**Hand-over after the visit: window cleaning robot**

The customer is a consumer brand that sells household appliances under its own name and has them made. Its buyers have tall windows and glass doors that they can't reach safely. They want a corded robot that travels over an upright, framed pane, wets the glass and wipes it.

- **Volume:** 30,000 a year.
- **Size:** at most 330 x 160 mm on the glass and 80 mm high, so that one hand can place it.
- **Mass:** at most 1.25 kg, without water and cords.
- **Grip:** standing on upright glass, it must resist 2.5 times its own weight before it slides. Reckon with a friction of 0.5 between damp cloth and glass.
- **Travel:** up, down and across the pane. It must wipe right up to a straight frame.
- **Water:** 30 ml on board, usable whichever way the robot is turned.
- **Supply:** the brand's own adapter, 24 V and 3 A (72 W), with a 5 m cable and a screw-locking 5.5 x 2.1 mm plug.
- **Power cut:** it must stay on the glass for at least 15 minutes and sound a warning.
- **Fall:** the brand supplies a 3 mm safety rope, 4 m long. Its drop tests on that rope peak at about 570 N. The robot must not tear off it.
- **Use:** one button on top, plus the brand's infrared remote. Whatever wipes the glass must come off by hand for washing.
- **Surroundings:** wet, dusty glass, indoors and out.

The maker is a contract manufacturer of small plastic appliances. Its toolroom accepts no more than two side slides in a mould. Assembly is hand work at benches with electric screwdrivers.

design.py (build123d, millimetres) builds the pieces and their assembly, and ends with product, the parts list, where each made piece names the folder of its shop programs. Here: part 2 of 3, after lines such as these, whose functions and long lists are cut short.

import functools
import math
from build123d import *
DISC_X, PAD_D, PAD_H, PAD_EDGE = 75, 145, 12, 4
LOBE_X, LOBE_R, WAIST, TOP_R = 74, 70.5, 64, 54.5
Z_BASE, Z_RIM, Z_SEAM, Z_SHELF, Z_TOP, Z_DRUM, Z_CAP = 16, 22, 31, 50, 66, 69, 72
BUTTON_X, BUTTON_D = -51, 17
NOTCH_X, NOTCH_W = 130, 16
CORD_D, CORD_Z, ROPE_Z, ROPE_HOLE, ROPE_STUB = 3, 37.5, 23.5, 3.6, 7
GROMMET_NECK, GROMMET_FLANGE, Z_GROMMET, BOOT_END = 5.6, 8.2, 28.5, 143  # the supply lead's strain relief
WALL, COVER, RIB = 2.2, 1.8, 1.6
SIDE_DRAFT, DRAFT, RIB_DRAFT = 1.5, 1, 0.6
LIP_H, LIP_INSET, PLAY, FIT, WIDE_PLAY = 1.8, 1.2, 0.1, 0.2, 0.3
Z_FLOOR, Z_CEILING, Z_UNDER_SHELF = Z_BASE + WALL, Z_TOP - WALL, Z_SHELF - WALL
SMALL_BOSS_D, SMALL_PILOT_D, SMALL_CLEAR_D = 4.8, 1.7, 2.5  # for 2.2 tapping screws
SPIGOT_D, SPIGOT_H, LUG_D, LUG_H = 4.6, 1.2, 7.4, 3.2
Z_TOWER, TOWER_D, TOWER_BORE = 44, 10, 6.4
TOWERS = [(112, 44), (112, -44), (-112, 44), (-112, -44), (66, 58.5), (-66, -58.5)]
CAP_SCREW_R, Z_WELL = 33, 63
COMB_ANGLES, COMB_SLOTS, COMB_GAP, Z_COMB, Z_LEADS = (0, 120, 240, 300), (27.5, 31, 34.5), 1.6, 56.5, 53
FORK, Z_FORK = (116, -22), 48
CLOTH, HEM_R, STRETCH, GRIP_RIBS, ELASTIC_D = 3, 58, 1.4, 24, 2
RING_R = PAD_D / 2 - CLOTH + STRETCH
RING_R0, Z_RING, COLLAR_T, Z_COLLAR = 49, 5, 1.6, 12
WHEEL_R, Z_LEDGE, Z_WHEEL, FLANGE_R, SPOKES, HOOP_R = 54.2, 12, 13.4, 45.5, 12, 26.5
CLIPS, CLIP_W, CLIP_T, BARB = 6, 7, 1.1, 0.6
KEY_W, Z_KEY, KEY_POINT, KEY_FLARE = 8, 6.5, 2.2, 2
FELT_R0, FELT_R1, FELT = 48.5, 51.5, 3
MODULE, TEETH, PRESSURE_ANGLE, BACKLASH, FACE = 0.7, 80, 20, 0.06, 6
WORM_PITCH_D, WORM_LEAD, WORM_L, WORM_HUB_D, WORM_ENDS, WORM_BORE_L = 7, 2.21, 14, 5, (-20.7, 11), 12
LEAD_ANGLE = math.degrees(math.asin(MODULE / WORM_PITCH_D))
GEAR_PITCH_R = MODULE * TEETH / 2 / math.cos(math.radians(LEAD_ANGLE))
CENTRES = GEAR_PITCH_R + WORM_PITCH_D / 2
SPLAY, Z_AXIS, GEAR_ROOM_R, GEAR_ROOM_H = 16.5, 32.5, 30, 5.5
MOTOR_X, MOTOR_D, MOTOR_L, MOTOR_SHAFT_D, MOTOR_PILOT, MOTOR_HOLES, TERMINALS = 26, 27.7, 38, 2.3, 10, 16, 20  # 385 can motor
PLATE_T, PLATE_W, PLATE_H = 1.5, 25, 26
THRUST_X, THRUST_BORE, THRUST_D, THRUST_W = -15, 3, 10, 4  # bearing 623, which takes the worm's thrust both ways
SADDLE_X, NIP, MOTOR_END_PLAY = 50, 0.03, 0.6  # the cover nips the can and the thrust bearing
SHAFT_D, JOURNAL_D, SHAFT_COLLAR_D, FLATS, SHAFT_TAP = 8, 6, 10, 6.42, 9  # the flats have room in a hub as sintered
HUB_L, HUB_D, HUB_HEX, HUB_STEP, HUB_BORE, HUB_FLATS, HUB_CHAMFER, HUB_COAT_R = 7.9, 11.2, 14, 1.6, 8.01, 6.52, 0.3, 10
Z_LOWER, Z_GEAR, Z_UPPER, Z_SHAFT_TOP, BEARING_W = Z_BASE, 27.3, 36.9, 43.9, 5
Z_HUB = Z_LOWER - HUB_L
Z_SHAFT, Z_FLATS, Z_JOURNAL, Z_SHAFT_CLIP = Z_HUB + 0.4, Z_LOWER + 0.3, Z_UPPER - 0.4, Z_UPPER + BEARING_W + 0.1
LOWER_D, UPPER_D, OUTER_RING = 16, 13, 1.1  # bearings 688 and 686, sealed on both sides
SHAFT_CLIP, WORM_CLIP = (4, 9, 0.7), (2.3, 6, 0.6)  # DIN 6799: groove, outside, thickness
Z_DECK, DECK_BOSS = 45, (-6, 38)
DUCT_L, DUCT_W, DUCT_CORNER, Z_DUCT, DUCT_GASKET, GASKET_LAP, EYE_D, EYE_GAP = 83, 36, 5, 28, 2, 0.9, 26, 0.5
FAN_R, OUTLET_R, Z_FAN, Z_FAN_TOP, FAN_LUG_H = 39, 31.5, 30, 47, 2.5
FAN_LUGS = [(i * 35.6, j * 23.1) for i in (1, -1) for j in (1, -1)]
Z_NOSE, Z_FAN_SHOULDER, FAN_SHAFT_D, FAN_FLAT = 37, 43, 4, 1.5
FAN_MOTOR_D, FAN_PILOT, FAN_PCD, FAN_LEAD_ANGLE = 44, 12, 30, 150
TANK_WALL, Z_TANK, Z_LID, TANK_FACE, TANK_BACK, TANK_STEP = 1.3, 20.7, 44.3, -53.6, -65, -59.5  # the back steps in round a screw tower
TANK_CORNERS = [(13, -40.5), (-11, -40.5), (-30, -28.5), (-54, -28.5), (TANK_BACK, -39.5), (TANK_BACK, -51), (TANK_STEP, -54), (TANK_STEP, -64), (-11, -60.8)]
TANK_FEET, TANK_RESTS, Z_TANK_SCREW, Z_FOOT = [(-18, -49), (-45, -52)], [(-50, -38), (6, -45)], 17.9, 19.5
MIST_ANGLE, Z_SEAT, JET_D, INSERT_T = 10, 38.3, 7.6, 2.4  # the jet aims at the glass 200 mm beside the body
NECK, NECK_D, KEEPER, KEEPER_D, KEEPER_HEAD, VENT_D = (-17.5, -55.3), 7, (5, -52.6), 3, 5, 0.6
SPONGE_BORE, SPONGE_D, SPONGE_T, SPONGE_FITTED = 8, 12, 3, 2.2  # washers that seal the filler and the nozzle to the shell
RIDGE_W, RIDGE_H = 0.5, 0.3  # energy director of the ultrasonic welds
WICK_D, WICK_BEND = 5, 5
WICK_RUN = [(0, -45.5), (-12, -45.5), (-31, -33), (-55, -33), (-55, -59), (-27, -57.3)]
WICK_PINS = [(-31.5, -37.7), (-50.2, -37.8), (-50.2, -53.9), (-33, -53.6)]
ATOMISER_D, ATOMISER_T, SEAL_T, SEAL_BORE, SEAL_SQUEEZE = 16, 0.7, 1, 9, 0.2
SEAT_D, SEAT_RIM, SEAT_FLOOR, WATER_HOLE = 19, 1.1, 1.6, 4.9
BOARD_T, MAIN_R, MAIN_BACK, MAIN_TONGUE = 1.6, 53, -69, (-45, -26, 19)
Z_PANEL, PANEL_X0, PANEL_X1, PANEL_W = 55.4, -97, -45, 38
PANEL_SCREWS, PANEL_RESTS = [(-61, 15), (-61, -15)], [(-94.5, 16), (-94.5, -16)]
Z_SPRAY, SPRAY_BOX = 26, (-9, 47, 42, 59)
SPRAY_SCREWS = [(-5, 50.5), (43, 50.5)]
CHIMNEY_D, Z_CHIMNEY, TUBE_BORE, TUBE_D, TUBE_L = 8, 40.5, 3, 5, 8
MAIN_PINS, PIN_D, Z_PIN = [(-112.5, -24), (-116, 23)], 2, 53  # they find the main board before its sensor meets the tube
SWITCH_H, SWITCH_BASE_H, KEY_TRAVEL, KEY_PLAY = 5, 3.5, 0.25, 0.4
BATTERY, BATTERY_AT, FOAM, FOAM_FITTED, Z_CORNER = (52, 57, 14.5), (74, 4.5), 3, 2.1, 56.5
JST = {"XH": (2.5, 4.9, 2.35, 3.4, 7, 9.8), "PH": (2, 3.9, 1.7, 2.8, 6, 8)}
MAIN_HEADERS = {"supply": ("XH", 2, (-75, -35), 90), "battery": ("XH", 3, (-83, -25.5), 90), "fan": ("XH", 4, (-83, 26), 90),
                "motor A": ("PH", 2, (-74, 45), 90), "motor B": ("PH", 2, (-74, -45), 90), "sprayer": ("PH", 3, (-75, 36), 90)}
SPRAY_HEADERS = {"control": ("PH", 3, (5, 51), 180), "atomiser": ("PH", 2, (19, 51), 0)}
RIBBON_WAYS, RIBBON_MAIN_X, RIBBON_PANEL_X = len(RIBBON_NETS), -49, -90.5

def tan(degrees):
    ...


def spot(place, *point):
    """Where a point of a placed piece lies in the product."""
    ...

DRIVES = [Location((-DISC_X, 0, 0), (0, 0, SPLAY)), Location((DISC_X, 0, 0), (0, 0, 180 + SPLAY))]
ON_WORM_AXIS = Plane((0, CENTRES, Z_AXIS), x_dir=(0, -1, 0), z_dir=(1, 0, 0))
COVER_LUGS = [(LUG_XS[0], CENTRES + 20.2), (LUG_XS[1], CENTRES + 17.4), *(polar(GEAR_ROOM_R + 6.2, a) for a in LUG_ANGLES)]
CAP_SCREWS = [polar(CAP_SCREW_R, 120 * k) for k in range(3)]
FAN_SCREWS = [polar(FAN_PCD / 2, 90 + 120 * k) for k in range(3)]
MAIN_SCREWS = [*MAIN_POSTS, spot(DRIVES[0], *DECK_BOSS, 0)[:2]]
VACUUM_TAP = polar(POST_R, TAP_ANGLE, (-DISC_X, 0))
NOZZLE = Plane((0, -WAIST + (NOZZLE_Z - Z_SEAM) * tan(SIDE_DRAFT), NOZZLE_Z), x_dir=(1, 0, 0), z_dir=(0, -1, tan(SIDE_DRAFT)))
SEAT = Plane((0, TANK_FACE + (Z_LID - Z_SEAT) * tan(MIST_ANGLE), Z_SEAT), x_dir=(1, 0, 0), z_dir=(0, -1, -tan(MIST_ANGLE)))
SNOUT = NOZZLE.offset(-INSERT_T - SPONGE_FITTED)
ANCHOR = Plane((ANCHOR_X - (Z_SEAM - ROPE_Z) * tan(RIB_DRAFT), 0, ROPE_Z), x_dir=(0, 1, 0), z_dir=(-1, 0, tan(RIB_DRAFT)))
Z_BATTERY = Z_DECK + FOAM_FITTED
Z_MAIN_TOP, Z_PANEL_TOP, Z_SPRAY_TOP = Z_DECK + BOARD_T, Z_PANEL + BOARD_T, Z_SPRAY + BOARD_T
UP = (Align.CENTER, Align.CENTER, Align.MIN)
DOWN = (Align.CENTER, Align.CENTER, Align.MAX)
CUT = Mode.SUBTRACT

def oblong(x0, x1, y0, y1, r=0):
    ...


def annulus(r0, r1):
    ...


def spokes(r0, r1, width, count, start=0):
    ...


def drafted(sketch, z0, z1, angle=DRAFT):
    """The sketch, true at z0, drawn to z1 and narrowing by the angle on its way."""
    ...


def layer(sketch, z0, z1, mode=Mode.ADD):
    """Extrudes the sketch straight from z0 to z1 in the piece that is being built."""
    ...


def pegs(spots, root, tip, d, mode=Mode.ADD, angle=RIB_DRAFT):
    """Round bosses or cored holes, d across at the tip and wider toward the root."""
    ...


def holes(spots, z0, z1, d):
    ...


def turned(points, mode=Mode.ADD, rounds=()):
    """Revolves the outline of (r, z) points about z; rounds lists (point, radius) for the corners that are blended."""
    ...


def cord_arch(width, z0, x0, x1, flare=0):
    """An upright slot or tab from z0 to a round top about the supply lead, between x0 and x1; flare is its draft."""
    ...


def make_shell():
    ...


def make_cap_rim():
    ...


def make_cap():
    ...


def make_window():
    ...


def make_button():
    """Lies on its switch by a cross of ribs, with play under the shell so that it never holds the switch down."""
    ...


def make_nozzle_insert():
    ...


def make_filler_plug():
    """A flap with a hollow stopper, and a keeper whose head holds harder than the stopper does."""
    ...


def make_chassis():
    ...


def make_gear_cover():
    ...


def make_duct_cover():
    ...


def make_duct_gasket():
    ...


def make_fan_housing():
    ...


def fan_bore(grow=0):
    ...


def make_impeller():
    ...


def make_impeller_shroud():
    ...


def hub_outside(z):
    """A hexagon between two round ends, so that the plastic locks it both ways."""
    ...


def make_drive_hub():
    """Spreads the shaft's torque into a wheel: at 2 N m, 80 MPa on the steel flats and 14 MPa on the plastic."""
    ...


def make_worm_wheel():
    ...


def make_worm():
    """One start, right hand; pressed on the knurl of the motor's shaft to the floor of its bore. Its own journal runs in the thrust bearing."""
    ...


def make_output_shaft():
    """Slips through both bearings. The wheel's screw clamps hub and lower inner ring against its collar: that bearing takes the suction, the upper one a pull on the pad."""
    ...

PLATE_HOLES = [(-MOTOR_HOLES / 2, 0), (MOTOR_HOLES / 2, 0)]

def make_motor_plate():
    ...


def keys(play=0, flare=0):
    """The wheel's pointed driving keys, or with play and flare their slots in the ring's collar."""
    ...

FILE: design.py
def make_cleaning_wheel():
    """Its rim is slim where the clips stand while the keys are out of their slots, so a ring that isn't home falls off."""
    rim, hub, foot, top = WHEEL_R - 2.3, HUB_COAT_R, Z_HUB + 0.6, Z_HUB + HUB_L - 0.6
    with BuildPart() as p:
        add(keys())
        pegs([(0, 0)], Z_LEDGE, Z_RING, 2 * (WHEEL_R + COLLAR_T), Mode.INTERSECT)
        turned([(rim + 0.1, Z_RING), (WHEEL_R - 0.7, Z_RING), (WHEEL_R - 0.5, Z_LEDGE - 3), (WHEEL_R - 0.02, Z_LEDGE - 1), (WHEEL_R, Z_LEDGE), (WHEEL_R - 1, Z_LEDGE),
                (WHEEL_R - 1, Z_WHEEL), (FLANGE_R, Z_WHEEL), (FLANGE_R, Z_LEDGE - 0.6), (rim, Z_LEDGE - 0.6)])
        # A plate carries the torque out to the hoop; beyond it the air passes between the spokes, which hold the cloth down
        add(drafted(spokes(hub - 1, rim + 0.5, COVER, SPOKES) + annulus(HOOP_R, HOOP_R + COVER), Z_LEDGE, Z_RING + 0.3, RIB_DRAFT))
        layer(annulus(0, HOOP_R + 0.5), Z_LEDGE - COVER, Z_LEDGE)
        # The steel hub stands proud at both ends, so that the screw clamps no plastic
        turned([(0, foot), (hub - 0.1, foot), (hub, Z_LEDGE), (hub - 0.1, top), (0, top)])
        add(hub_outside(Z_HUB), mode=CUT)
    return p.part


def make_pad_ring():
    """Six clips catch 0.4 over the wheel's ledge; their ramps let a hand push it on with 25 N and peel it off for washing. The land that seals is unbroken."""
    edge, bore, bead = RING_R, WHEEL_R + 0.2, PAD_H - CLOTH
    catch = Z_LEDGE - 0.1
    with BuildPart() as clips:
        turned([(bore + 0.1, Z_RING), (bore + CLIP_T + 0.2, Z_RING), (bore + CLIP_T - 0.05, catch + 2.2), (bore, catch + 2.2), (bore - BARB, catch + 0.9), (bore - BARB, catch + 0.5), (bore, catch)])
        add(drafted(spokes(WHEEL_R - 3, WHEEL_R + 3, CLIP_W, CLIPS), Z_RING, Z_BASE, RIB_DRAFT), mode=Mode.INTERSECT)
    with BuildPart() as p:
        turned([(RING_R0, CLOTH), (edge, CLOTH), (edge - 0.1, bead), (edge - 1.95, bead), (edge - 2, Z_RING), (bore + COLLAR_T + 0.1, Z_RING), (bore + COLLAR_T, Z_COLLAR),
                (bore + 0.1, Z_COLLAR), (bore, Z_RING), (RING_R0, Z_RING)], rounds=[((edge, CLOTH), 1), ((edge - 0.1, bead), 0.9), ((edge - 1.95, bead), 0.9)])
        add(drafted(spokes(WHEEL_R - 3, WHEEL_R + 3, CLIP_W + 3, CLIPS), Z_RING, Z_BASE, -DRAFT), mode=CUT)
        add(keys(0.15, KEY_FLARE), mode=CUT)
        add(clips.part)
        # Ribs bite into the cloth, so that it turns with the ring
        layer(spokes(RING_R0 + 3, edge - 3, 1.2, GRIP_RIBS, 180 / GRIP_RIBS), CLOTH - 0.5, CLOTH)
    return p.part


def make_cloth():
    """A microfibre bonnet, 2% smaller than the pad ring; the elastic sewn into its hem draws it in over the ring's bead."""
    r, inner = PAD_D / 2, PAD_D / 2 - CLOTH
    with BuildPart() as p:
        turned([(0, 0), (r, 0), (r, PAD_H), (HEM_R, PAD_H), (HEM_R, PAD_H - CLOTH), (inner, PAD_H - CLOTH), (inner, CLOTH), (0, CLOTH)],
               rounds=[((r, 0), PAD_EDGE), ((r, PAD_H), PAD_EDGE), ((inner, CLOTH), PAD_EDGE - CLOTH), ((inner, PAD_H - CLOTH), PAD_EDGE - CLOTH),
                       ((HEM_R, PAD_H - CLOTH), CLOTH - 0.1)])
    return p.part


def make_felt_seal():
    """Soft felt with silicone oil, squeezed 13%; the suction's thrust goes into the lower bearing, not into it."""
    with BuildPart() as p:
        layer(annulus(FELT_R0, FELT_R1), 0, FELT)
    return p.part


# ---- Sprayer
def tank_plan(inset=0, face=TANK_FACE):
    with BuildSketch() as s:
        Polygon(*TANK_CORNERS, (TANK_CORNERS[-1][0], face), (TANK_CORNERS[0][0], face), align=None)
        fillet(s.vertices(), 2.2)
        if inset:
            offset(amount=-inset)
    return s.sketch


def tank_body(inset=0):
    """The outside, or inset by the wall the room for 30 ml of water and what the wick keeps; the face that carries the atomiser leans toward the glass."""
    depth = Z_LID - Z_TANK - inset
    floor = tank_plan(inset + depth * tan(DRAFT), TANK_FACE + depth * (tan(MIST_ANGLE) - tan(DRAFT)))
    with BuildPart() as p:
        loft([Pos(0, 0, Z_LID) * tank_plan(inset), Pos(0, 0, Z_LID - depth) * floor], ruled=True)
        # A bevel along the outer wall clears the chassis's rim
        split(bisect_by=Plane((*TANK_CORNERS[-1], Z_RIM + 1), z_dir=(0.066, -1, -1)).offset(-inset), keep=Keep.BOTTOM)
    return p.part


def make_tank():
    face = SEAT.offset(SEAT_FLOOR)
    with BuildPart() as p:
        add(tank_body())
        add(tank_body(TANK_WALL), mode=CUT)
        # The atomiser's seat, with a step for the retainer and a spigot for the first seal
        extrude(SEAT.offset(SEAT_RIM) * annulus(0, SEAT_D / 2), SEAT_RIM + 0.08, dir=(0, 1, 0))
        extrude(face * annulus(0, ATOMISER_D / 2), SEAT_FLOOR - SEAT_RIM + 0.1, dir=(0, 1, 0))
        extrude(face * annulus(0, SEAL_BORE / 2 - FIT), 0.4, dir=(0, -1, 0))
        extrude(Pos(0, -1, 0) * (face * annulus(0, WATER_HOLE / 2)), SEAT_FLOOR + TANK_WALL + 2, dir=(0, 1, 0), mode=CUT)
        pegs(TANK_FEET, Z_TANK, Z_FOOT, SMALL_BOSS_D)
        pegs(TANK_FEET, Z_TANK + TANK_WALL, Z_FOOT + 7, SMALL_BOSS_D)
        pegs(TANK_FEET, Z_FOOT, Z_FOOT + 5.5, SMALL_PILOT_D - 0.1, CUT)
        pegs(TANK_RESTS, Z_TANK, Z_FLOOR + FIT, 2.4)
        pegs(WICK_PINS, Z_TANK + TANK_WALL, Z_LID - 1.5, 2.4)  # they keep the wick along the walls
    return p.part


def ridge(sketch, z):
    """An energy director under the face at z, as moulded; it melts into the seam."""
    return drafted(sketch, z, z - RIDGE_H, 35)


def make_tank_lid():
    with BuildPart() as p:
        layer(tank_plan(), Z_LID, Z_LID + TANK_WALL)
        layer(tank_plan(TANK_WALL + FIT, TANK_FACE + FIT), Z_LID - 0.7, Z_LID)
        add(ridge(tank_plan((TANK_WALL - RIDGE_W) / 2) - tank_plan((TANK_WALL + RIDGE_W) / 2), Z_LID))
        holes([NECK], Z_LID - 1, Z_LID + TANK_WALL, NECK_D)
        pegs([NECK], Z_LID + TANK_WALL, Z_LID + TANK_WALL - 0.4, NECK_D, CUT, 40)
    return p.part


ATOMISER_AT = SEAT_FLOOR + SEAL_T - SEAL_SQUEEZE


def make_atomiser_retainer():
    """A cup whose depth squeezes each seal by a fifth; its notch passes the leads, and its snout is cut square to the nozzle for the sponge washer."""
    face, pocket, rim = ATOMISER_AT + ATOMISER_T + SEAL_T - SEAL_SQUEEZE, ATOMISER_D / 2 + FIT, SEAT_D / 2
    with BuildPart() as p:
        pegs([(0, 0)], face + 1, face + 6, SPONGE_D + 0.6)
        split(bisect_by=Plane(SEAT.location.inverse() * SNOUT.location), keep=Keep.BOTTOM)
        turned([(0, face), (pocket, face), (pocket, SEAT_RIM), (rim, SEAT_RIM), (rim - 0.1, face + 1.4), (0, face + 1.4)])
        add(ridge(annulus((pocket + rim - RIDGE_W) / 2, (pocket + rim + RIDGE_W) / 2), SEAT_RIM))
        pegs([(0, 0)], face + 6, face, SPONGE_BORE, CUT, 2)
        layer(spokes(pocket - 1, SEAT_D, 2.6, 1, 45), SEAT_RIM - RIDGE_H, face, CUT)
    return p.part


def make_atomiser_seal():
    with BuildPart() as p:
        layer(annulus(SEAL_BORE / 2, ATOMISER_D / 2), 0, SEAL_T)
    return p.part


BATTERY_PAD = (46, 46, 3, 16)  # length, width, corner, hole over the shaft


def make_battery_pad():
    with BuildPart() as p:
        layer(oblong(-BATTERY_PAD[0] / 2, BATTERY_PAD[0] / 2, -BATTERY_PAD[1] / 2, BATTERY_PAD[1] / 2, BATTERY_PAD[2]), 0, FOAM)
        holes([(0, 0)], 0, FOAM, BATTERY_PAD[3])
    return p.part


# ---- Boards, bare
def make_main_board():
    with BuildPart() as p:
        with BuildSketch() as s:
            with Locations((-LOBE_X, 0)):
                Circle(MAIN_R)
            add(oblong(MAIN_BACK, 0, -MAIN_R, MAIN_R), mode=CUT)
            add(oblong(MAIN_BACK - 1, *MAIN_TONGUE))
            fillet(s.vertices(), 2)
        extrude(amount=BOARD_T)
        holes(MAIN_SCREWS, 0, BOARD_T, SMALL_CLEAR_D)
        holes(MAIN_PINS, 0, BOARD_T, PIN_D + FIT)
    return p.part


def make_panel_board():
    with BuildPart() as p:
        layer(oblong(PANEL_X0, PANEL_X1, -PANEL_W / 2, PANEL_W / 2, 2), 0, BOARD_T)
        holes(PANEL_SCREWS, 0, BOARD_T, SMALL_CLEAR_D)
    return p.part


def make_sprayer_board():
    with BuildPart() as p:
        layer(oblong(*SPRAY_BOX, 2), 0, BOARD_T)
        holes(SPRAY_SCREWS, 0, BOARD_T, SMALL_CLEAR_D)
    return p.part


# ---- Bought parts, drawn by their outsides
def make_screw(d, length, head_d, head_h, point=0.0):
    """A pan head with a cross recess."""
    tip = (d * 0.1, -length) if point else (d * 0.38, -length)
    with BuildPart() as p:
        turned([(0, -length), tip, (d / 2, -length + (point or d * 0.12)), (d / 2, 0), (head_d / 2, 0), (head_d / 2, head_h), (0, head_h)], rounds=[((head_d / 2, head_h), head_h * 0.45)])
        layer(spokes(-0.1, d / 2, d / 5, 4), head_h * 0.45, head_h, CUT)
    return p.part


def make_wheel_screw():
    """ISO 7380-2 M4 x 8: a button head with a flange and a hexagon socket."""
    with BuildPart() as p:
        turned([(0, -8), (1.6, -8), (2, -7.6), (2, 0), (4.7, 0), (4.7, 0.8), (3.6, 0.8), (2.4, 2.2), (0, 2.2)], rounds=[((2.4, 2.2), 1.5)])
        with BuildSketch(Plane.XY.offset(2.2)):
            RegularPolygon(1.25, 6, major_radius=False)
        extrude(amount=-1.4, mode=CUT)
    return p.part


def make_clip(groove, outside, thickness):
    """DIN 6799, open toward -x."""
    with BuildPart() as p:
        layer(annulus(groove / 2, outside / 2) - oblong(-outside, 0, -0.42 * groove, 0.42 * groove), 0, thickness)
    return p.part


def make_outer_ring(bore, outside, width):
    """A bearing's outer ring with its two seals, which lie below its faces."""
    with BuildPart() as p:
        add(make_ring(bore, outside, width, 0.2))
        for z in (0, width - 0.25):
            holes([(0, 0)], z, z + 0.25, outside - 2 * OUTER_RING)
    return p.part


def make_nut(d, across, height):
    with BuildPart() as p:
        with BuildSketch():
            RegularPolygon(across / 2, 6, major_radius=False)
            Circle(d / 2, mode=CUT)
        extrude(amount=height)
    return p.part


def make_ring(bore, outside, height, edge=0.0):
    with BuildPart() as p:
        layer(annulus(bore / 2, outside / 2), 0, height)
        if edge:
            chamfer(p.edges().filter_by(GeomType.CIRCLE).group_by(SortBy.RADIUS)[-1], edge)
    return p.part


def make_drive_motor():
    with BuildPart() as p:
        turned([(0, -2.5), (MOTOR_PILOT / 2, -2.5), (MOTOR_PILOT / 2, 0), (MOTOR_D / 2, 0), (MOTOR_D / 2, MOTOR_L), (MOTOR_PILOT / 2, MOTOR_L), (MOTOR_PILOT / 2, MOTOR_L + 3), (0, MOTOR_L + 3)],
               rounds=[((MOTOR_D / 2, 0), 1)])
        layer(spokes(TERMINALS / 2 - 0.25, TERMINALS / 2 + 0.25, 2.8, 2), MOTOR_L, MOTOR_L + 4.5)
        holes([(0, 0)], -2.5, MOTOR_L + 3, MOTOR_SHAFT_D + 0.04)
        holes([(0, 0)], 3, MOTOR_L - 5, 19)
        holes(PLATE_HOLES, 0, 4, 2.5)
    return p.part


def make_drive_rotor():
    """It floats in the can, so no thrust reaches the motor; the shaft's bare rear end backs the press when the worm goes on."""
    tip, r = WORM_ENDS[1] - WORM_BORE_L - MOTOR_X, MOTOR_SHAFT_D / 2 - 0.01
    front, rear = 3 + MOTOR_END_PLAY / 2, MOTOR_L - 5 - MOTOR_END_PLAY / 2
    with BuildPart() as p:
        turned([(0, tip), (r - 0.3, tip), (r, tip + 0.8), (r, front), (9, front), (9, rear), (r, rear), (r, MOTOR_L + 3.5), (0, MOTOR_L + 3.5)])
        pegs([(0, 0)], tip + 2, tip + WORM_BORE_L - 0.5, MOTOR_SHAFT_D + 0.06, angle=0)  # the knurl
    return p.part


def make_fan_stator():
    """Mounting plate with pilot, driver board, bearing tube and wound stack."""
    with BuildPart() as p:
        turned([(2.53, -2), (FAN_PILOT / 2, -2), (FAN_PILOT / 2, 0), (FAN_MOTOR_D / 2, 0), (FAN_MOTOR_D / 2, 5.5), (6, 5.5), (6, 8), (16.5, 8), (16.5, 18), (6, 18), (6, 18.9), (2.53, 18.9)])
        holes(FAN_SCREWS, 0, 5, 3)
    return p.part


def make_fan_rotor():
    """Bell with its magnet ring, and the shaft: a shoulder, a flat for the impeller, an M3 end."""
    shoulder, nose = Z_FAN_SHOULDER - Z_FAN_TOP, Z_NOSE - Z_FAN_TOP
    with BuildPart() as p:
        turned([(0, shoulder), (2.5, shoulder), (2.5, 19), (17, 19), (17, 7), (20.5, 7), (20.5, 20.5), (0, 20.5)], rounds=[((20.5, 20.5), 1.5)])
        layer(fan_bore(), nose + 0.3, shoulder)
        pegs([(0, 0)], nose + 0.3, nose - 5.5, 2.999, angle=0)
    return p.part


def make_battery():
    """Four 14500 cells side by side in a shrunk sleeve."""
    with BuildPart() as p:
        with BuildSketch(Plane.YZ):
            with Locations((0, BATTERY[2] / 2)):
                RectangleRounded(BATTERY[1], BATTERY[2], BATTERY[2] / 2 - 0.5)
        extrude(amount=BATTERY[0] / 2, both=True)
    return p.part


def make_cord_grommet():
    """The strain relief moulded on the supply lead: a neck between two flanges, and a boot."""
    inner, outer = NOTCH_X - WALL - 0.25, NOTCH_X + PLAY
    with BuildPart() as p:
        add(cord_arch(GROMMET_NECK, Z_GROMMET, inner, outer))
        for x in (inner - 2, outer):
            add(cord_arch(GROMMET_FLANGE, Z_GROMMET - 1, x, x + 2))
        with Locations(Plane((outer + 2, 0, CORD_Z), z_dir=(1, 0, 0)).location):
            Cone(3.4, CORD_D / 2 + 0.6, BOOT_END - outer - 2, align=UP)
    return p.part


def make_wick():
    """From the atomiser's back round the tank's walls, so that it dips into the water however the robot stands on the pane."""
    _, y, z = SEAT.offset(SEAT_FLOOR).origin
    with BuildPart() as p:
        with BuildLine() as path:
            FilletPolyline([(0, y - 3, z), *[(*at, z) for at in WICK_RUN]], radius=WICK_BEND)
        with BuildSketch(Plane((0, y - 3, z), z_dir=(0, 1, 0))):
            Circle(WICK_D / 2)
        sweep(path=path.line)
        extrude(SEAT.offset(ATOMISER_AT + PLAY) * annulus(0, WICK_D), WICK_D, mode=CUT)
    return p.part


def make_hem_elastic():
    with BuildPart() as p:
        Torus(HEM_R + CLOTH + ELASTIC_D / 2, ELASTIC_D / 2)
    return p.part


def make_rope_knot():
    """A double overhand knot, and the rope as far as the mouth of its hole."""
    with BuildPart() as p:
        with Locations((0, 0, CORD_D / 2), (0, 0, 1.5 * CORD_D - 0.2)):
            Torus(2.4, CORD_D / 2)
        pegs([(0, 0)], 2 * CORD_D - 0.2, -ROPE_STUB, CORD_D, angle=0)
    return p.part


def make_switch_base():
    with BuildPart() as p:
        Box(6, 6, SWITCH_BASE_H, align=UP)
        holes([(0, 0)], 1.5, SWITCH_BASE_H, 3.6)
    return p.part


def make_switch_stem():
    with BuildPart() as p:
        pegs([(0, 0)], 1.5 + KEY_TRAVEL, SWITCH_H, 3.5, angle=0)
    return p.part


def make_pressure_sensor():
    with BuildPart() as p:
        Box(7, 7, 4, align=DOWN)
        layer(oblong(-5.5, 5.5, -3, 3), -0.3, 0)
        pegs([(0, 0)], -4, -8, TUBE_BORE + 0.2, angle=0)
        pegs([(0, 0)], -8, -10, TUBE_BORE - 0.8, angle=14)
        holes([(0, 0)], -10, -3, 1.2)
    return p.part


def jst_plan(family, ways, inset=0.0):
    pitch, extra, before, behind = JST[family][:4]
    half = ((ways - 1) * pitch + extra) / 2
    return oblong(-half + inset, half - inset, -behind + inset, before - inset)


def make_header(family, ways):
    height = JST[family][4]
    with BuildPart() as p:
        layer(jst_plan(family, ways), 0, height)
        layer(jst_plan(family, ways, 0.6), 1.8, height, CUT)
        layer(oblong(-0.7, 0.7, 0, 4), 3, height, CUT)  # key
    return p.part


def make_plug(family, ways):
    before, height, top = JST[family][2], *JST[family][4:]
    with BuildPart() as p:
        layer(jst_plan(family, ways, 0.59), 1.8, top)
        layer(jst_plan(family, ways, 0.1), top - 0.8, top)
        layer(oblong(-0.6, 0.6, 0, before - 0.1), 3.5, top)  # key
    return p.part


# ---- Places
def header_place(header, z):
    return Location((*header[2], z), (0, 0, header[3]))


def lying_header(x, z):
    """A side-entry PH header whose mouth faces -x."""
    return Plane((x, 0, z + JST["PH"][3]), x_dir=(0, 1, 0), z_dir=(-1, 0, 0)).location * Rot(0, 0, 180)


HEADERS = {**{k: (h[0], h[1], header_place(h, Z_MAIN_TOP)) for k, h in MAIN_HEADERS.items()},
           **{k: (h[0], h[1], header_place(h, Z_SPRAY_TOP)) for k, h in SPRAY_HEADERS.items()},
           "ribbon main": ("PH", RIBBON_WAYS, lying_header(RIBBON_MAIN_X, Z_MAIN_TOP)),
           "ribbon panel": ("PH", RIBBON_WAYS, lying_header(RIBBON_PANEL_X, Z_PANEL_TOP))}
WORM_AXES = [drive * ON_WORM_AXIS.location for drive in DRIVES]
DISCS = [Pos(-DISC_X, 0, 0), Pos(DISC_X, 0, 0)]
FLIP = Rot(180, 0, 0)
KNOT = ANCHOR.offset(0.5)


def headers_of(family, ways):
    return [place for f, w, place in HEADERS.values() if (f, w) == (family, ways)]


# ---- Wiring
def wire(points, d, colour):
    """A wire along straight runs between the points, bent at each to a little over three diameters."""
    points = [Vector(p) for p in points]
    ways = [(b - a).normalized() for a, b in zip(points, points[1:])]
    stations = [(points[0], ways[0])]
    for corner, before, after in zip(points[1:], ways, ways[1:]):
        back = 3.2 * d * tan(before.get_angle(after) / 2)
        for at, way in ((corner - before * back, before), (corner + after * back, after)):
            if (at - stations[-1][0]).length > 0.5:
                stations.append((at, way))
    if (points[-1] - stations[-1][0]).length < 0.5:
        stations.pop()
    stations.append((points[-1], ways[-1]))
    return {"d": d, "finish": colour + " plastic", "through": [["body", list(at), list(way)] for at, way in stations]}


def pin(header, k, beyond=0.0):
    """Where wire k leaves the plug on that header."""
    family, ways, place = HEADERS[header]
    return spot(place, (k - (ways - 1) / 2) * JST[family][0], 0, JST[family][5] + beyond)


def lead(header, colours, d, run, ends, combed=()):
    """Wires that rise from a plug, follow the run side by side and the combed points one above another, and part for their own ends."""
    wires = []
    for k, (colour, end) in enumerate(zip(colours, ends)):
        points, aside = [pin(header, k), pin(header, k, 3.4 * d)], (k - (len(colours) - 1) / 2) * (d + 0.2)
        for before, at, after in zip([points[-1], *run], run, [*run[1:], *combed[:1], end[0]]):
            left = Vector(before[1] - after[1], after[0] - before[0], 0).normalized()
            points.append(Vector(at) + left * aside)
        wires.append(wire([*points, *[(x, y, z + aside) for x, y, z in combed], *end], d, colour))
    return wires


def through_combs(angles, slot, way, z=Z_LEADS):
    """Points before and behind a slot of each of the fan housing's combs, for a lead that goes anticlockwise (1) or clockwise (-1)."""
    return [spot(Rot(0, 0, angle), COMB_SLOTS[slot], side * way * 4, z) for angle in angles for side in (-1, 1)]


def motor_ends(drive):
    """Down behind the can to its outer and its inner terminal."""
    x, inner, outer = MOTOR_X + MOTOR_L + 3, CENTRES - TERMINALS / 2, CENTRES + TERMINALS / 2
    runs = [[(x + 2, inner + 1.5, 52), (x + 2, inner + 1.5, 42), (x, outer, 42), (x, outer, Z_AXIS + 1.4)], [(x, inner, 52), (x, inner, Z_AXIS + 1.4)]]
    return [[spot(drive, *p) for p in run] for run in runs]


def ribbon_wire(start, *end):
    """Folds aside and back, with the slack to plug it in while the shell stands open."""
    x, y, z = start[0] - 7.6 - 0.6 * start[1], start[1], start[2]
    return wire([start, (x, y, z), (x, -36, z), (x, -36, 52.5), (x, y, 52.5), (-70, y, 52.5), *end], 1, "white")


def wiring():
    battery_face, battery_z = BATTERY_AT[0] - BATTERY[0] / 2, Z_BATTERY + BATTERY[2] / 2
    at_fan = Rot(0, 0, FAN_LEAD_ANGLE)
    fork_x, fork_y = FORK
    at_atomiser = SEAT.offset(ATOMISER_AT + ATOMISER_T / 2).location * Rot(0, 0, 45)
    return [
        *lead("supply", ("red", "black"), 1.4, [(-54, -32, 61), (-38, -27, 56)], [[(NOTCH_X - WALL - 2.25, 0, CORD_Z + up)] for up in (-0.8, 0.8)],
              [*through_combs((240, 300), 1, 1), (30, -24, Z_LEADS), (46, -32, Z_LEADS), (100, -32, Z_LEADS), (fork_x, fork_y - 10, Z_FORK - 4), (fork_x, fork_y + 6, Z_FORK - 4), (fork_x, 0, CORD_Z)]),
        *lead("battery", ("red", "black", "yellow"), 1.3, [(-55, -24, 60.8), (-36, -20, 57)],
              [[(battery_face - 10, y, battery_z), (battery_face, y, battery_z)] for y in (-14.5, -12.5, -10.5)], through_combs((240, 300), 0, 1)),
        *lead("fan", ("red", "black", "blue", "yellow"), 1.3, [(-56, 25.5, 60.8)],
              [[spot(at_fan, FAN_MOTOR_D / 2 + out, y, Z_FAN_TOP + 4) for out in (13, 0)] for y in (3, 1, -1, -3)]),
        *lead("motor A", ("black", "red"), 1.2, [(-55, 40, 58.7), (-30, 32.5, 52)], motor_ends(DRIVES[0])[::-1]),
        *lead("motor B", ("red", "black"), 1.2, [(-55, -41, 58.7), (-36, -32, 54)], motor_ends(DRIVES[1]), through_combs((240,), 2, 1)),
        *lead("sprayer", ("red", "black", "white"), 1, [(-54, 33, 58), (-32, 25, 56)],
              [[(x, 41.5, 54), (x, 41.5, 41), (x, y, 41), (x, y, z)] for x, y, z in (pin("control", k) for k in range(3))], through_combs((120,), 1, -1)),
        *[wire([pin("atomiser", k), pin("atomiser", k, 5), (15.5 + 1.5 * k, 39, 40.6), (15.5 + 1.5 * k, 39, 50), *through_combs((0, 300), 2, -1, Z_FAN_TOP + 2.3 + k),
                (10 + k, -41.5, 46.9), (9 + k, -49, 46.9), spot(at_atomiser, 13.4, 0.5 - k, 0), spot(at_atomiser, ATOMISER_D / 2, 0.5 - k, 0)], 0.7, colour) for k, colour in enumerate(("red", "black"))],
        *[ribbon_wire(pin("ribbon panel", k), pin("ribbon main", k, 4), pin("ribbon main", k)) for k in range(RIBBON_WAYS)],
        # Of the supply lead and the 4 m safety rope only the first stretch is drawn, without the in-line socket, the 5 m cable and the adapter
        wire([(BOOT_END, 0, CORD_Z), (153, 0, CORD_Z), (179, -20, 24), (195, -34, 14), (210, -48, 6), (234, -82, 1.6)], CORD_D, "black"),
        wire([spot(KNOT.location, 0, 0, -ROPE_STUB), (151, 0, ROPE_Z), (175, -21, 14), (189, -37, 7), (210, -61, 1.6), (226, -82, 1.6)], CORD_D, "black"),
    ]


# ---- Order of assembly
def copies(name, *numbers):
    return [f"{name}-{n}" for n in numbers]


def put(names, way=None, travel=40, **more):
    return {"put": [names] if isinstance(names, str) else names, **({"from": list(way), "travel": travel} if way else {}), **more}


def group(name, *steps):
    return {"group": name, "steps": list(steps)}


ABOVE, BELOW = (0, 0, 1), (0, 0, -1)


def drive_steps(n):
    """Bearing, motor with its worm, shaft with its wheel, cover, clip. The shaft slips in freely, so the teeth find the worm under no force."""
    worm, drive = Plane(WORM_AXES[n - 1]), Plane(DRIVES[n - 1])
    ahead = -worm.z_dir
    return [
        put([f"Lower bearing outer-{n}", f"Lower bearing inner-{n}"], BELOW, 15),
        group(f"motor {n}", put([f"Drive motor-{n}", f"Drive rotor-{n}"]), put(f"Motor plate-{n}", ahead, 45), put(copies("Motor screw", 2 * n - 1, 2 * n), ahead, 45),
              put(f"Worm-{n}", ahead, 30), put([f"Thrust bearing outer-{n}", f"Thrust bearing inner-{n}"], ahead, 10), put(f"Worm clip-{n}", worm.x_dir, 8)),
        put(f"@motor {n}", ABOVE),
        group(f"gear {n}", put(f"Drive hub-{n}"), put(f"Worm wheel-{n}", ABOVE, 20)),
        group(f"spindle {n}", put(f"Output shaft-{n}"), put(f"@gear {n}", ABOVE, 20)),
        put(f"@spindle {n}", ABOVE, 45, lead=2 * math.pi * GEAR_PITCH_R / tan(LEAD_ANGLE), at=list(DRIVES[n - 1].position)),
        group(f"cover {n}", put(f"Gear cover-{n}"), put([f"Upper bearing outer-{n}", f"Upper bearing inner-{n}"], ABOVE, 15)),
        put(f"@cover {n}", ABOVE),
        put(copies("Cover screw", *range(4 * n - 3, 4 * n + 1)), ABOVE), put(f"Shaft clip-{n}", path=[list(drive.x_dir * 6.5), [0, 0, 20]]),
    ]


def pad_steps(n):
    return [
        group(f"wheel {n}", put(f"Drive hub-{n + 2}"), put(f"Cleaning wheel-{n}", BELOW, 20)),
        put(f"Felt seal-{n}", BELOW, 15), put(f"@wheel {n}", BELOW, 15), put(f"Wheel screw-{n}", BELOW, 15),
        group(f"bonnet {n}", put(f"Cloth-{n}"), put(f"Hem elastic-{n}", in_place="threaded")),
        group(f"pad {n}", put(f"Pad ring-{n}"), put(f"@bonnet {n}", BELOW, 15)), put(f"@pad {n}", BELOW, 20),
    ]


def connector(header):
    """What follows "Header" and "Plug" in the names of its two copies."""
    alike = [name for name, h in HEADERS.items() if h[:2] == HEADERS[header][:2]]
    return f"{HEADERS[header][0]}{HEADERS[header][1]}-{alike.index(header) + 1}"


def headers(names):
    return [f"Header {connector(name)}" for name in names]


def plugs(names):
    return [f"Plug {connector(name)}" for name in names]


def made(name, material, finish, **more):
    return {name: {"folder": name.lower().replace(" ", "_"), "material": material, "finish": finish, **more}}


def bought(name, what, **more):
    return {name: {"bought": what, **more}}


def thread(male, d, pitch, start, end):
    return {"male": male, "d": d, "pitch": pitch, "from": list(start), "to": list(end)}


def turning(n):
    names = ("Cloth", "Hem elastic", "Pad ring", "Cleaning wheel", "Wheel screw", "Output shaft", "Shaft clip", "Worm wheel", "Lower bearing inner", "Upper bearing inner")
    return [f"{name}-{n}" for name in names] + copies("Drive hub", n, n + 2)


def worm_shaft(n):
    return [f"{name}-{n}" for name in ("Worm", "Drive rotor", "Thrust bearing inner", "Worm clip")]


if __name__ == "__main__":
    gear_cover, worm_wheel, worm, shaft, plate = make_gear_cover(), make_worm_wheel(), make_worm(), make_output_shaft(), make_motor_plate()
    wheel, pad_ring, cloth, felt, seal = make_cleaning_wheel(), make_pad_ring(), make_cloth(), make_felt_seal(), make_atomiser_seal()
    motor, rotor, hub, elastic = make_drive_motor(), make_drive_rotor(), make_drive_hub(), make_hem_elastic()
    lower_outer, lower_inner = make_outer_ring(11, LOWER_D, BEARING_W), make_ring(SHAFT_D, 10.6, BEARING_W)
    upper_outer, upper_inner = make_outer_ring(8.6, UPPER_D, BEARING_W), make_ring(JOURNAL_D, 8.2, BEARING_W)
    thrust_outer, thrust_inner = make_outer_ring(5.6, THRUST_D, THRUST_W), make_ring(THRUST_BORE, 5.2, THRUST_W)
    shaft_clip, worm_clip, sponge, washer = make_clip(*SHAFT_CLIP), make_clip(*WORM_CLIP), make_ring(SPONGE_BORE, SPONGE_D, SPONGE_T), make_ring(3.2, 7, 0.5)
    case_screw, fan_screw, small_screw = make_screw(2.9, 9.5, 5.5, 2.4, 2.3), make_screw(2.9, 13, 5.5, 2.4, 2.3), make_screw(2.2, 6.5, 4.2, 1.8, 1.75)
    wheel_screw, stator_screw, motor_screw = make_wheel_screw(), make_screw(3, 6, 5.6, 2.4), make_screw(2.5, 4, 5, 2.1)
    assembly = Compound(children=[
        Location() * make_chassis(),  # Chassis-1
        Location() * make_shell(),  # Shell-1
        Location() * make_cap_rim(),  # Cap rim-1
        Location() * make_cap(),  # Cap-1
        Location() * make_window(),  # Window-1
        Pos(BUTTON_X, 0, 0) * make_button(),  # Button-1
        NOZZLE.location * make_nozzle_insert(),  # Nozzle insert-1
        Location() * make_filler_plug(),  # Filler plug-1
        *[at * gear_cover for at in DRIVES],  # Gear cover
        *[at * worm_wheel for at in DRIVES],  # Worm wheel
        *[at * shaft for at in DRIVES],  # Output shaft
        *[at * Pos(0, 0, z) * hub for z in (Z_GEAR, Z_HUB) for at in DRIVES],  # Drive hub
        *[at * Pos(0, 0, Z_LOWER) * lower_outer for at in DISCS],  # Lower bearing outer
        *[at * Pos(0, 0, Z_LOWER) * lower_inner for at in DISCS],  # Lower bearing inner
        *[at * Pos(0, 0, Z_UPPER) * upper_outer for at in DISCS],  # Upper bearing outer
        *[at * Pos(0, 0, Z_UPPER) * upper_inner for at in DISCS],  # Upper bearing inner
        *[at * Pos(0, 0, Z_SHAFT_CLIP + 0.05) * shaft_clip for at in DRIVES],  # Shaft clip
        *[at * worm for at in WORM_AXES],  # Worm
        *[at * Pos(0, 0, MOTOR_X) * motor for at in WORM_AXES],  # Drive motor
        *[at * Pos(0, 0, MOTOR_X) * rotor for at in WORM_AXES],  # Drive rotor
        *[at * Pos(0, 0, MOTOR_X - PLATE_T) * plate for at in WORM_AXES],  # Motor plate
        *[at * Pos(x, y, MOTOR_X - PLATE_T) * FLIP * motor_screw for at in WORM_AXES for x, y in PLATE_HOLES],  # Motor screw
        *[at * Pos(0, 0, THRUST_X - THRUST_W) * thrust_outer for at in WORM_AXES],  # Thrust bearing outer
        *[at * Pos(0, 0, THRUST_X - THRUST_W) * thrust_inner for at in WORM_AXES],  # Thrust bearing inner
        *[at * Pos(0, 0, THRUST_X - THRUST_W - WORM_CLIP[2] - 0.05) * worm_clip for at in WORM_AXES],  # Worm clip
        *[at * Pos(x, y, Z_AXIS + LUG_H) * case_screw for at in DRIVES for x, y in COVER_LUGS],  # Cover screw

        *[at * Pos(0, 0, Z_BASE - FELT) * felt for at in DISCS],  # Felt seal
        *[at * wheel for at in DRIVES],  # Cleaning wheel
        *[at * Pos(0, 0, Z_HUB) * FLIP * wheel_screw for at in DRIVES],  # Wheel screw
        *[at * pad_ring for at in DRIVES],  # Pad ring
        *[at * cloth for at in DISCS],  # Cloth
        *[at * Pos(0, 0, PAD_H - CLOTH - ELASTIC_D / 2 + 0.1) * elastic for at in DISCS],  # Hem elastic
        Pos(0, 0, Z_DUCT - DUCT_GASKET) * make_duct_gasket(),  # Duct gasket-1
        Location() * make_duct_cover(),  # Duct cover-1
        Location() * make_fan_housing(),  # Fan housing-1
        Pos(0, 0, Z_FAN_TOP) * make_fan_stator(),  # Fan stator-1
        Pos(0, 0, Z_FAN_TOP) * make_fan_rotor(),  # Fan rotor-1
        *[Pos(x, y, Z_FAN_TOP - 2) * FLIP * stator_screw for x, y in FAN_SCREWS],  # Stator screw
        Location() * make_impeller(),  # Impeller-1
        Location() * make_impeller_shroud(),  # Impeller shroud-1
        Pos(0, 0, Z_NOSE - 0.5) * washer,  # Impeller washer-1
        Pos(0, 0, Z_NOSE - 0.5) * FLIP * make_nut(3, 5.5, 3.9),  # Impeller nut-1
        *[Pos(x, y, Z_FAN + FAN_LUG_H) * fan_screw for x, y in FAN_LUGS],  # Fan screw
        Location() * make_tank(),  # Tank-1
        Location() * make_tank_lid(),  # Tank lid-1
        *[SEAT.offset(z).location * seal for z in (SEAT_FLOOR - SEAL_SQUEEZE, ATOMISER_AT + ATOMISER_T)],  # Atomiser seal
        SEAT.offset(ATOMISER_AT).location * make_ring(0, ATOMISER_D, ATOMISER_T),  # Atomiser-1
        SEAT.location * make_atomiser_retainer(),  # Atomiser retainer-1
        Location() * make_wick(),  # Wick-1
        *[at * sponge for at in (Pos(*NECK, Z_LID + TANK_WALL), SNOUT.location)],  # Sponge washer
        *[Pos(x, y, Z_TANK_SCREW) * FLIP * small_screw for x, y in TANK_FEET],  # Tank screw
        Pos(0, 0, Z_DECK) * make_main_board(),  # Main board-1
        Pos(0, 0, Z_PANEL) * make_panel_board(),  # Panel board-1
        Pos(0, 0, Z_SPRAY) * make_sprayer_board(),  # Sprayer board-1
        *[Pos(x, y, z) * small_screw for spots, z in ((MAIN_SCREWS, Z_MAIN_TOP), (SPRAY_SCREWS, Z_SPRAY_TOP)) for x, y in spots],  # Board screw
        *[Pos(x, y, Z_PANEL) * FLIP * small_screw for x, y in PANEL_SCREWS],  # Panel screw
        *[at * make_header("XH", 2) for at in headers_of("XH", 2)],  # Header XH2
        *[at * make_header("XH", 3) for at in headers_of("XH", 3)],  # Header XH3
        *[at * make_header("XH", 4) for at in headers_of("XH", 4)],  # Header XH4
        *[at * make_header("PH", 2) for at in headers_of("PH", 2)],  # Header PH2
        *[at * make_header("PH", 3) for at in headers_of("PH", 3)],  # Header PH3
        *[at * make_header("PH", 7) for at in headers_of("PH", 7)],  # Header PH7
        *[at * make_plug("XH", 2) for at in headers_of("XH", 2)],  # Plug XH2
        *[at * make_plug("XH", 3) for at in headers_of("XH", 3)],  # Plug XH3
        *[at * make_plug("XH", 4) for at in headers_of("XH", 4)],  # Plug XH4
        *[at * make_plug("PH", 2) for at in headers_of("PH", 2)],  # Plug PH2
        *[at * make_plug("PH", 3) for at in headers_of("PH", 3)],  # Plug PH3
        *[at * make_plug("PH", 7) for at in headers_of("PH", 7)],  # Plug PH7
        Pos(BUTTON_X, 0, Z_PANEL_TOP) * make_switch_base(),  # Switch base-1
        Pos(BUTTON_X, 0, Z_PANEL_TOP) * make_switch_stem(),  # Switch stem-1
        Pos(*VACUUM_TAP, Z_DECK) * make_pressure_sensor(),  # Pressure sensor-1
        Pos(*VACUUM_TAP, Z_CHIMNEY - TUBE_L) * make_ring(TUBE_BORE, TUBE_D, TUBE_L),  # Pressure tube-1
        Pos(DISC_X, 0, Z_BATTERY - FOAM) * make_battery_pad(),  # Battery pad-1
        Pos(*BATTERY_AT, Z_BATTERY) * make_battery(),  # Battery-1
        Location() * make_cord_grommet(),  # Cord grommet-1
        ANCHOR.location * washer,  # Rope washer-1
        KNOT.location * make_rope_knot(),  # Rope knot-1
        *[Pos(x, y, Z_WELL - 2) * FLIP * small_screw for x, y in CAP_SCREWS],  # Cap screw
        *[Pos(x, y, Z_TOWER - 2) * FLIP * case_screw for x, y in TOWERS],  # Shell screw
    ])

    GREY, BLACK = "#56575a plastic", "#1b1b1d plastic"
    DRIVE_MOTOR = "DC motor 385, 24 V, 5600 rpm at 28 mN m, 1 A, 0.6 end play, 27 mm knurled shaft"
    FAN_MOTOR = "brushless outer-rotor fan motor 24 V 40 W, 22000 rpm, wound for 12 V, with a driver that holds the set speed from 11 to 26 V, PWM input and speed output"
    SWITCH = "tactile switch 6 x 6 x 5, 12 V 50 mA, 5.1 N"
    JST_KINDS = sorted({h[:2] for h in HEADERS.values()})
    BODY = [*[f"{name}-1" for name in (
        "Chassis", "Shell", "Cap rim", "Cap", "Window", "Nozzle insert", "Filler plug", "Duct gasket", "Duct cover", "Fan housing", "Fan stator", "Tank", "Tank lid", "Atomiser",
        "Atomiser retainer", "Main board", "Panel board", "Sprayer board", "Switch base", "Pressure sensor", "Pressure tube", "Battery pad", "Battery", "Wick", "Cord grommet",
        "Rope washer", "Rope knot")],
        *[copy for name, count in (("Gear cover", 2), ("Lower bearing outer", 2), ("Upper bearing outer", 2), ("Drive motor", 2), ("Motor plate", 2), ("Motor screw", 4),
                                   ("Thrust bearing outer", 2), ("Sponge washer", 2), ("Cover screw", 8), ("Felt seal", 2), ("Stator screw", 3), ("Fan screw", 4), ("Atomiser seal", 2), ("Tank screw", 2),
                                   ("Board screw", 6), ("Panel screw", 2), ("Cap screw", 3), ("Shell screw", 6)) for copy in copies(name, *range(1, count + 1))],
        *headers(HEADERS), *plugs(HEADERS)]
    product = {
        "name": "Twin-disc window cleaning robot",
        "yearly": 30000,
        "pieces": {
            **made("Chassis", "ABS", BLACK), **made("Shell", "ABS", GREY), **made("Cap", "ABS", GREY), **made("Cap rim", "ABS", BLACK),
            **made("Window", "PC", "#08080a plastic"), **made("Button", "ABS", "#38393b plastic"), **made("Nozzle insert", "ABS", BLACK),
            **made("Filler plug", "silicone", "#0b0b0c rubber"), **made("Gear cover", "ABS", BLACK), **made("Worm wheel", "acetal (POM)", "white plastic"),
            **made("Output shaft", "stainless steel 303", "stainless steel", threads=[thread(False, 4, 0.7, (0, 0, Z_SHAFT), (0, 0, Z_SHAFT + SHAFT_TAP))]),
            **made("Drive hub", "sintered stainless steel", "stainless steel"),
            **made("Worm", "brass C360", "brass"), **made("Motor plate", "galvanised steel DX51D", "zinc steel"), **made("Felt seal", "felt", "grey felt"),
            **made("Cleaning wheel", "ABS", BLACK), **made("Pad ring", "ABS", BLACK), **made("Cloth", "fabric", "#8a8a8a fabric"),
            **made("Duct gasket", "foam", "dark grey foam"), **made("Duct cover", "ABS", BLACK), **made("Fan housing", "ABS", BLACK),
            **made("Impeller", "PA6-GF30", "dark grey plastic"), **made("Impeller shroud", "PA6-GF30", "dark grey plastic"),
            **made("Tank", "ABS", "#dfe6ea plastic"), **made("Tank lid", "ABS", "#dfe6ea plastic"), **made("Atomiser seal", "silicone", "white rubber"),
            **made("Atomiser retainer", "ABS", BLACK), **made("Battery pad", "foam", "dark grey foam"),
            **made("Main board", "FR4", "green"), **made("Panel board", "FR4", "green"), **made("Sprayer board", "FR4", "green"),
            **bought("Lower bearing outer", "BEARING 688"), **bought("Lower bearing inner", "BEARING 688"),
            **bought("Upper bearing outer", "BEARING 686"), **bought("Upper bearing inner", "BEARING 686"),
            **bought("Thrust bearing outer", "BEARING 623"), **bought("Thrust bearing inner", "BEARING 623"),
            **bought("Shaft clip", "DIN6799 4"), **bought("Worm clip", "DIN6799 2.3"),
            **bought("Drive motor", DRIVE_MOTOR, material="steel", finish="zinc steel", grams=50, threads=[thread(False, 2.5, 0.45, (x, y, 0), (x, y, 4)) for x, y in PLATE_HOLES]),
            **bought("Drive rotor", DRIVE_MOTOR, material="steel", finish="steel", grams=24),
            **bought("Fan stator", FAN_MOTOR, material="steel", finish="zinc steel", grams=68, threads=[thread(False, 3, 0.5, (x, y, 0), (x, y, 5)) for x, y in FAN_SCREWS]),
            **bought("Fan rotor", FAN_MOTOR, material="steel", finish="steel", grams=42, threads=[thread(True, 3, 0.5, (0, 0, Z_NOSE - Z_FAN_TOP + 0.3), (0, 0, Z_NOSE - Z_FAN_TOP - 5.5))]),
            **bought("Impeller washer", "ISO7089 M3"), **bought("Impeller nut", "ISO10511 M3"),
            **bought("Motor screw", "ISO7045 M2.5x4"), **bought("Stator screw", "ISO7045 M3x6"),
            **bought("Wheel screw", "flanged button head screw M4 x 8 to ISO 7380-2, with a nylon patch", material="stainless steel 304", finish="stainless steel", grams=1.5,
                     threads=[thread(True, 4, 0.7, (0, 0, 0), (0, 0, -8))]),
            **bought("Cover screw", "TAPPING 2.9x9.5"), **bought("Shell screw", "TAPPING 2.9x9.5"), **bought("Fan screw", "TAPPING 2.9x13"),
            **{f"{use} screw": {"bought": "TAPPING 2.2x6.5"} for use in ("Tank", "Board", "Panel", "Cap")},
            **bought("Atomiser", "piezo mesh atomiser 16 mm, 110 kHz 1.5 W", material="stainless steel 316", finish="stainless steel", grams=0.8),
            **{f"Header {f}{w}": {"bought": f"JST {f} header, {w} ways", "material": "PA6", "finish": "white plastic", "grams": round(0.15 * w, 2)} for f, w in JST_KINDS},
            **{f"Plug {f}{w}": {"bought": f"JST {f} crimp housing, {w} ways", "material": "PA6", "finish": "white plastic", "grams": round(0.12 * w, 2)} for f, w in JST_KINDS},
            **bought("Switch base", SWITCH, material="PA6", finish="black plastic", grams=0.25), **bought("Switch stem", SWITCH, material="PA6", finish="black plastic", grams=0.05),
            **bought("Pressure sensor", "gauge pressure sensor XGZP6859D, 0 to -10 kPa, 3.3 V", material="PPS-GF40", finish="black plastic", grams=1),
            **bought("Pressure tube", "silicone tube 3 x 5, 8 long", material="silicone", finish="white rubber", grams=0.1, tube=TUBE_D),
            **bought("Sponge washer", "self-adhesive washer of closed-cell EPDM sponge, 8 x 12 x 3", material="foam", finish="black foam", grams=0.05),
            **bought("Wick", "round cotton wick 5 mm, 120 long", material="felt", finish="white felt", grams=0.6),
            **bought("Hem elastic", "elastic cord 2 mm, a ring 90 across when slack", material="rubber", finish="grey fabric", grams=1),
            **bought("Battery", "lithium-ion pack 14.8 V 650 mAh, four 14500 cells, with protection and balancing board and thermistor, in a sleeve sealed against water, with a waterproof vent patch", finish="blue plastic", grams=80),
            **bought("Cord grommet", "moulded strain relief of a 0.5 m supply lead, 24 V 5 A, that ends in a screw-locking in-line DC socket 5.5 x 2.1", material="PVC",
                     finish="black plastic", grams=1.5),
            **bought("Rope washer", "ISO7089 M3", material="stainless steel 304", finish="stainless steel"),
            **bought("Rope knot", "braided polyester safety rope, 3 mm x 4 m, 150 kgf: its stopper knot", material="fabric", finish="black fabric", grams=0.3),
        },
        # One pad grips the glass while its drive swings the body round it. The pads take turns, and so it walks; here pad A stays the anchor
        "bodies": {"pad A": turning(1), "body": BODY, "pad B": turning(2), "worm A": worm_shaft(1), "worm B": worm_shaft(2),
                   "fan": ["Fan rotor-1", "Impeller-1", "Impeller shroud-1", "Impeller washer-1", "Impeller nut-1"], "button": ["Button-1", "Switch stem-1"]},
        "joins": [
            ["Window-1", "Shell-1", "glue"], ["Nozzle insert-1", "Shell-1", "glue"], ["Filler plug-1", "Tank lid-1", "press"],
            ["Impeller shroud-1", "Impeller-1", "weld"], ["Tank lid-1", "Tank-1", "weld"], ["Atomiser retainer-1", "Tank-1", "weld"],
            ["Duct gasket-1", "Duct cover-1", "glue"], ["Battery pad-1", "Gear cover-2", "glue"], ["Pressure tube-1", "Chassis-1", "press"],
            ["Pressure tube-1", "Pressure sensor-1", "press"], ["Battery-1", "Battery pad-1", "glue"], ["Wick-1", "Tank-1", "press"],
            ["Sponge washer-1", "Tank lid-1", "glue"], ["Sponge washer-2", "Atomiser retainer-1", "glue"],
            ["Pressure sensor-1", "Main board-1", "solder"], ["Switch base-1", "Panel board-1", "solder"],
            *[[name, "Main board-1", "solder"] for name in headers([*MAIN_HEADERS, "ribbon main"])],
            *[[name, "Sprayer board-1", "solder"] for name in headers(SPRAY_HEADERS)],
            [*headers(["ribbon panel"]), "Panel board-1", "solder"],
            *[[plug, header, "press"] for plug, header in zip(plugs(HEADERS), headers(HEADERS))],
            *[join for n in (1, 2) for join in (
                [f"Lower bearing outer-{n}", "Chassis-1", "press"], [f"Upper bearing outer-{n}", f"Gear cover-{n}", "press"], [f"Drive hub-{n}", f"Output shaft-{n}", "press"],
                [f"Shaft clip-{n}", f"Output shaft-{n}", "snap"], [f"Worm clip-{n}", f"Worm-{n}", "snap"], [f"Hem elastic-{n}", f"Cloth-{n}", "sew"],
                [f"Worm wheel-{n}", f"Drive hub-{n}", "overmould"], [f"Cleaning wheel-{n}", f"Drive hub-{n + 2}", "overmould"],
                [f"Worm-{n}", f"Drive rotor-{n}", "press"], [f"Pad ring-{n}", f"Cleaning wheel-{n}", "snap"], [f"Felt seal-{n}", "Chassis-1", "glue"])],
        ],
        "joints": [
            {"name": "disc A", "type": "hinge", "on": "pad A", "moves": "body", "at": [-DISC_X, 0, Z_LOWER], "axis": [0, 0, 1]},
            {"name": "disc B", "type": "hinge", "on": "body", "moves": "pad B", "at": [DISC_X, 0, Z_LOWER], "axis": [0, 0, 1]},
            {"name": "fan", "type": "hinge", "on": "body", "moves": "fan", "at": [0, 0, Z_FAN_TOP], "axis": [0, 0, 1]},
            *[{"name": f"worm {k}", "type": "hinge", "on": "body", "moves": f"worm {k}", "at": list(at.position), "axis": list(Plane(at).z_dir)} for k, at in zip("AB", WORM_AXES)],
            {"name": "button", "type": "slide", "on": "body", "moves": "button", "at": [BUTTON_X, 0, Z_TOP], "axis": [0, 0, -1], "range": [0, KEY_TRAVEL],
             "holds_by": ["Switch stem-1", "Switch base-1"]},
        ],
        "stops": [{"joint": "button", "at": KEY_TRAVEL, "between": ["Switch stem-1", "Switch base-1"]}],
        "couples": [{"follows": "worm A", "drive": "disc A", "ratio": -TEETH, "between": ["Worm-1", "Worm wheel-1"]},
                    {"follows": "worm B", "drive": "disc B", "ratio": TEETH, "between": ["Worm-2", "Worm wheel-2"]}],
        # Each mesh is packed with PTFE synthetic grease: at a friction of 0.06 the 5.7 degree worm is 0.6 efficient, and the bridges brake a motor that stands.
        # Discs: 28 mN m x 80 x 0.6 = 1.3 N m at 5600 / 80 = 70 rpm; the drivers' limit of 1.5 A gives 2 N m.
        # On upright glass the anchor's drive lifts the body with up to 0.8 N m, while the other wipes with 1.1 N m: 1.0 for the cloth and 0.1 for the felt.
        # Fan: the blades' tips run at 77 m/s, whose head is 3.6 kPa; 3 kPa of it is left at the pads, for 3.3 l/s and 9.5 mN m.
        "drives": [{"joint": "disc A", "by": ["Drive motor-1", "Drive rotor-1"], "rated": 1.3, "peak": 2.0, "speed": 420},
                   {"joint": "disc B", "by": ["Drive motor-2", "Drive rotor-2"], "rated": 1.3, "peak": 2.0, "speed": 420},
                   {"joint": "fan", "by": ["Fan stator-1", "Fan rotor-1"], "rated": 0.015, "peak": 0.03, "speed": 132000}],
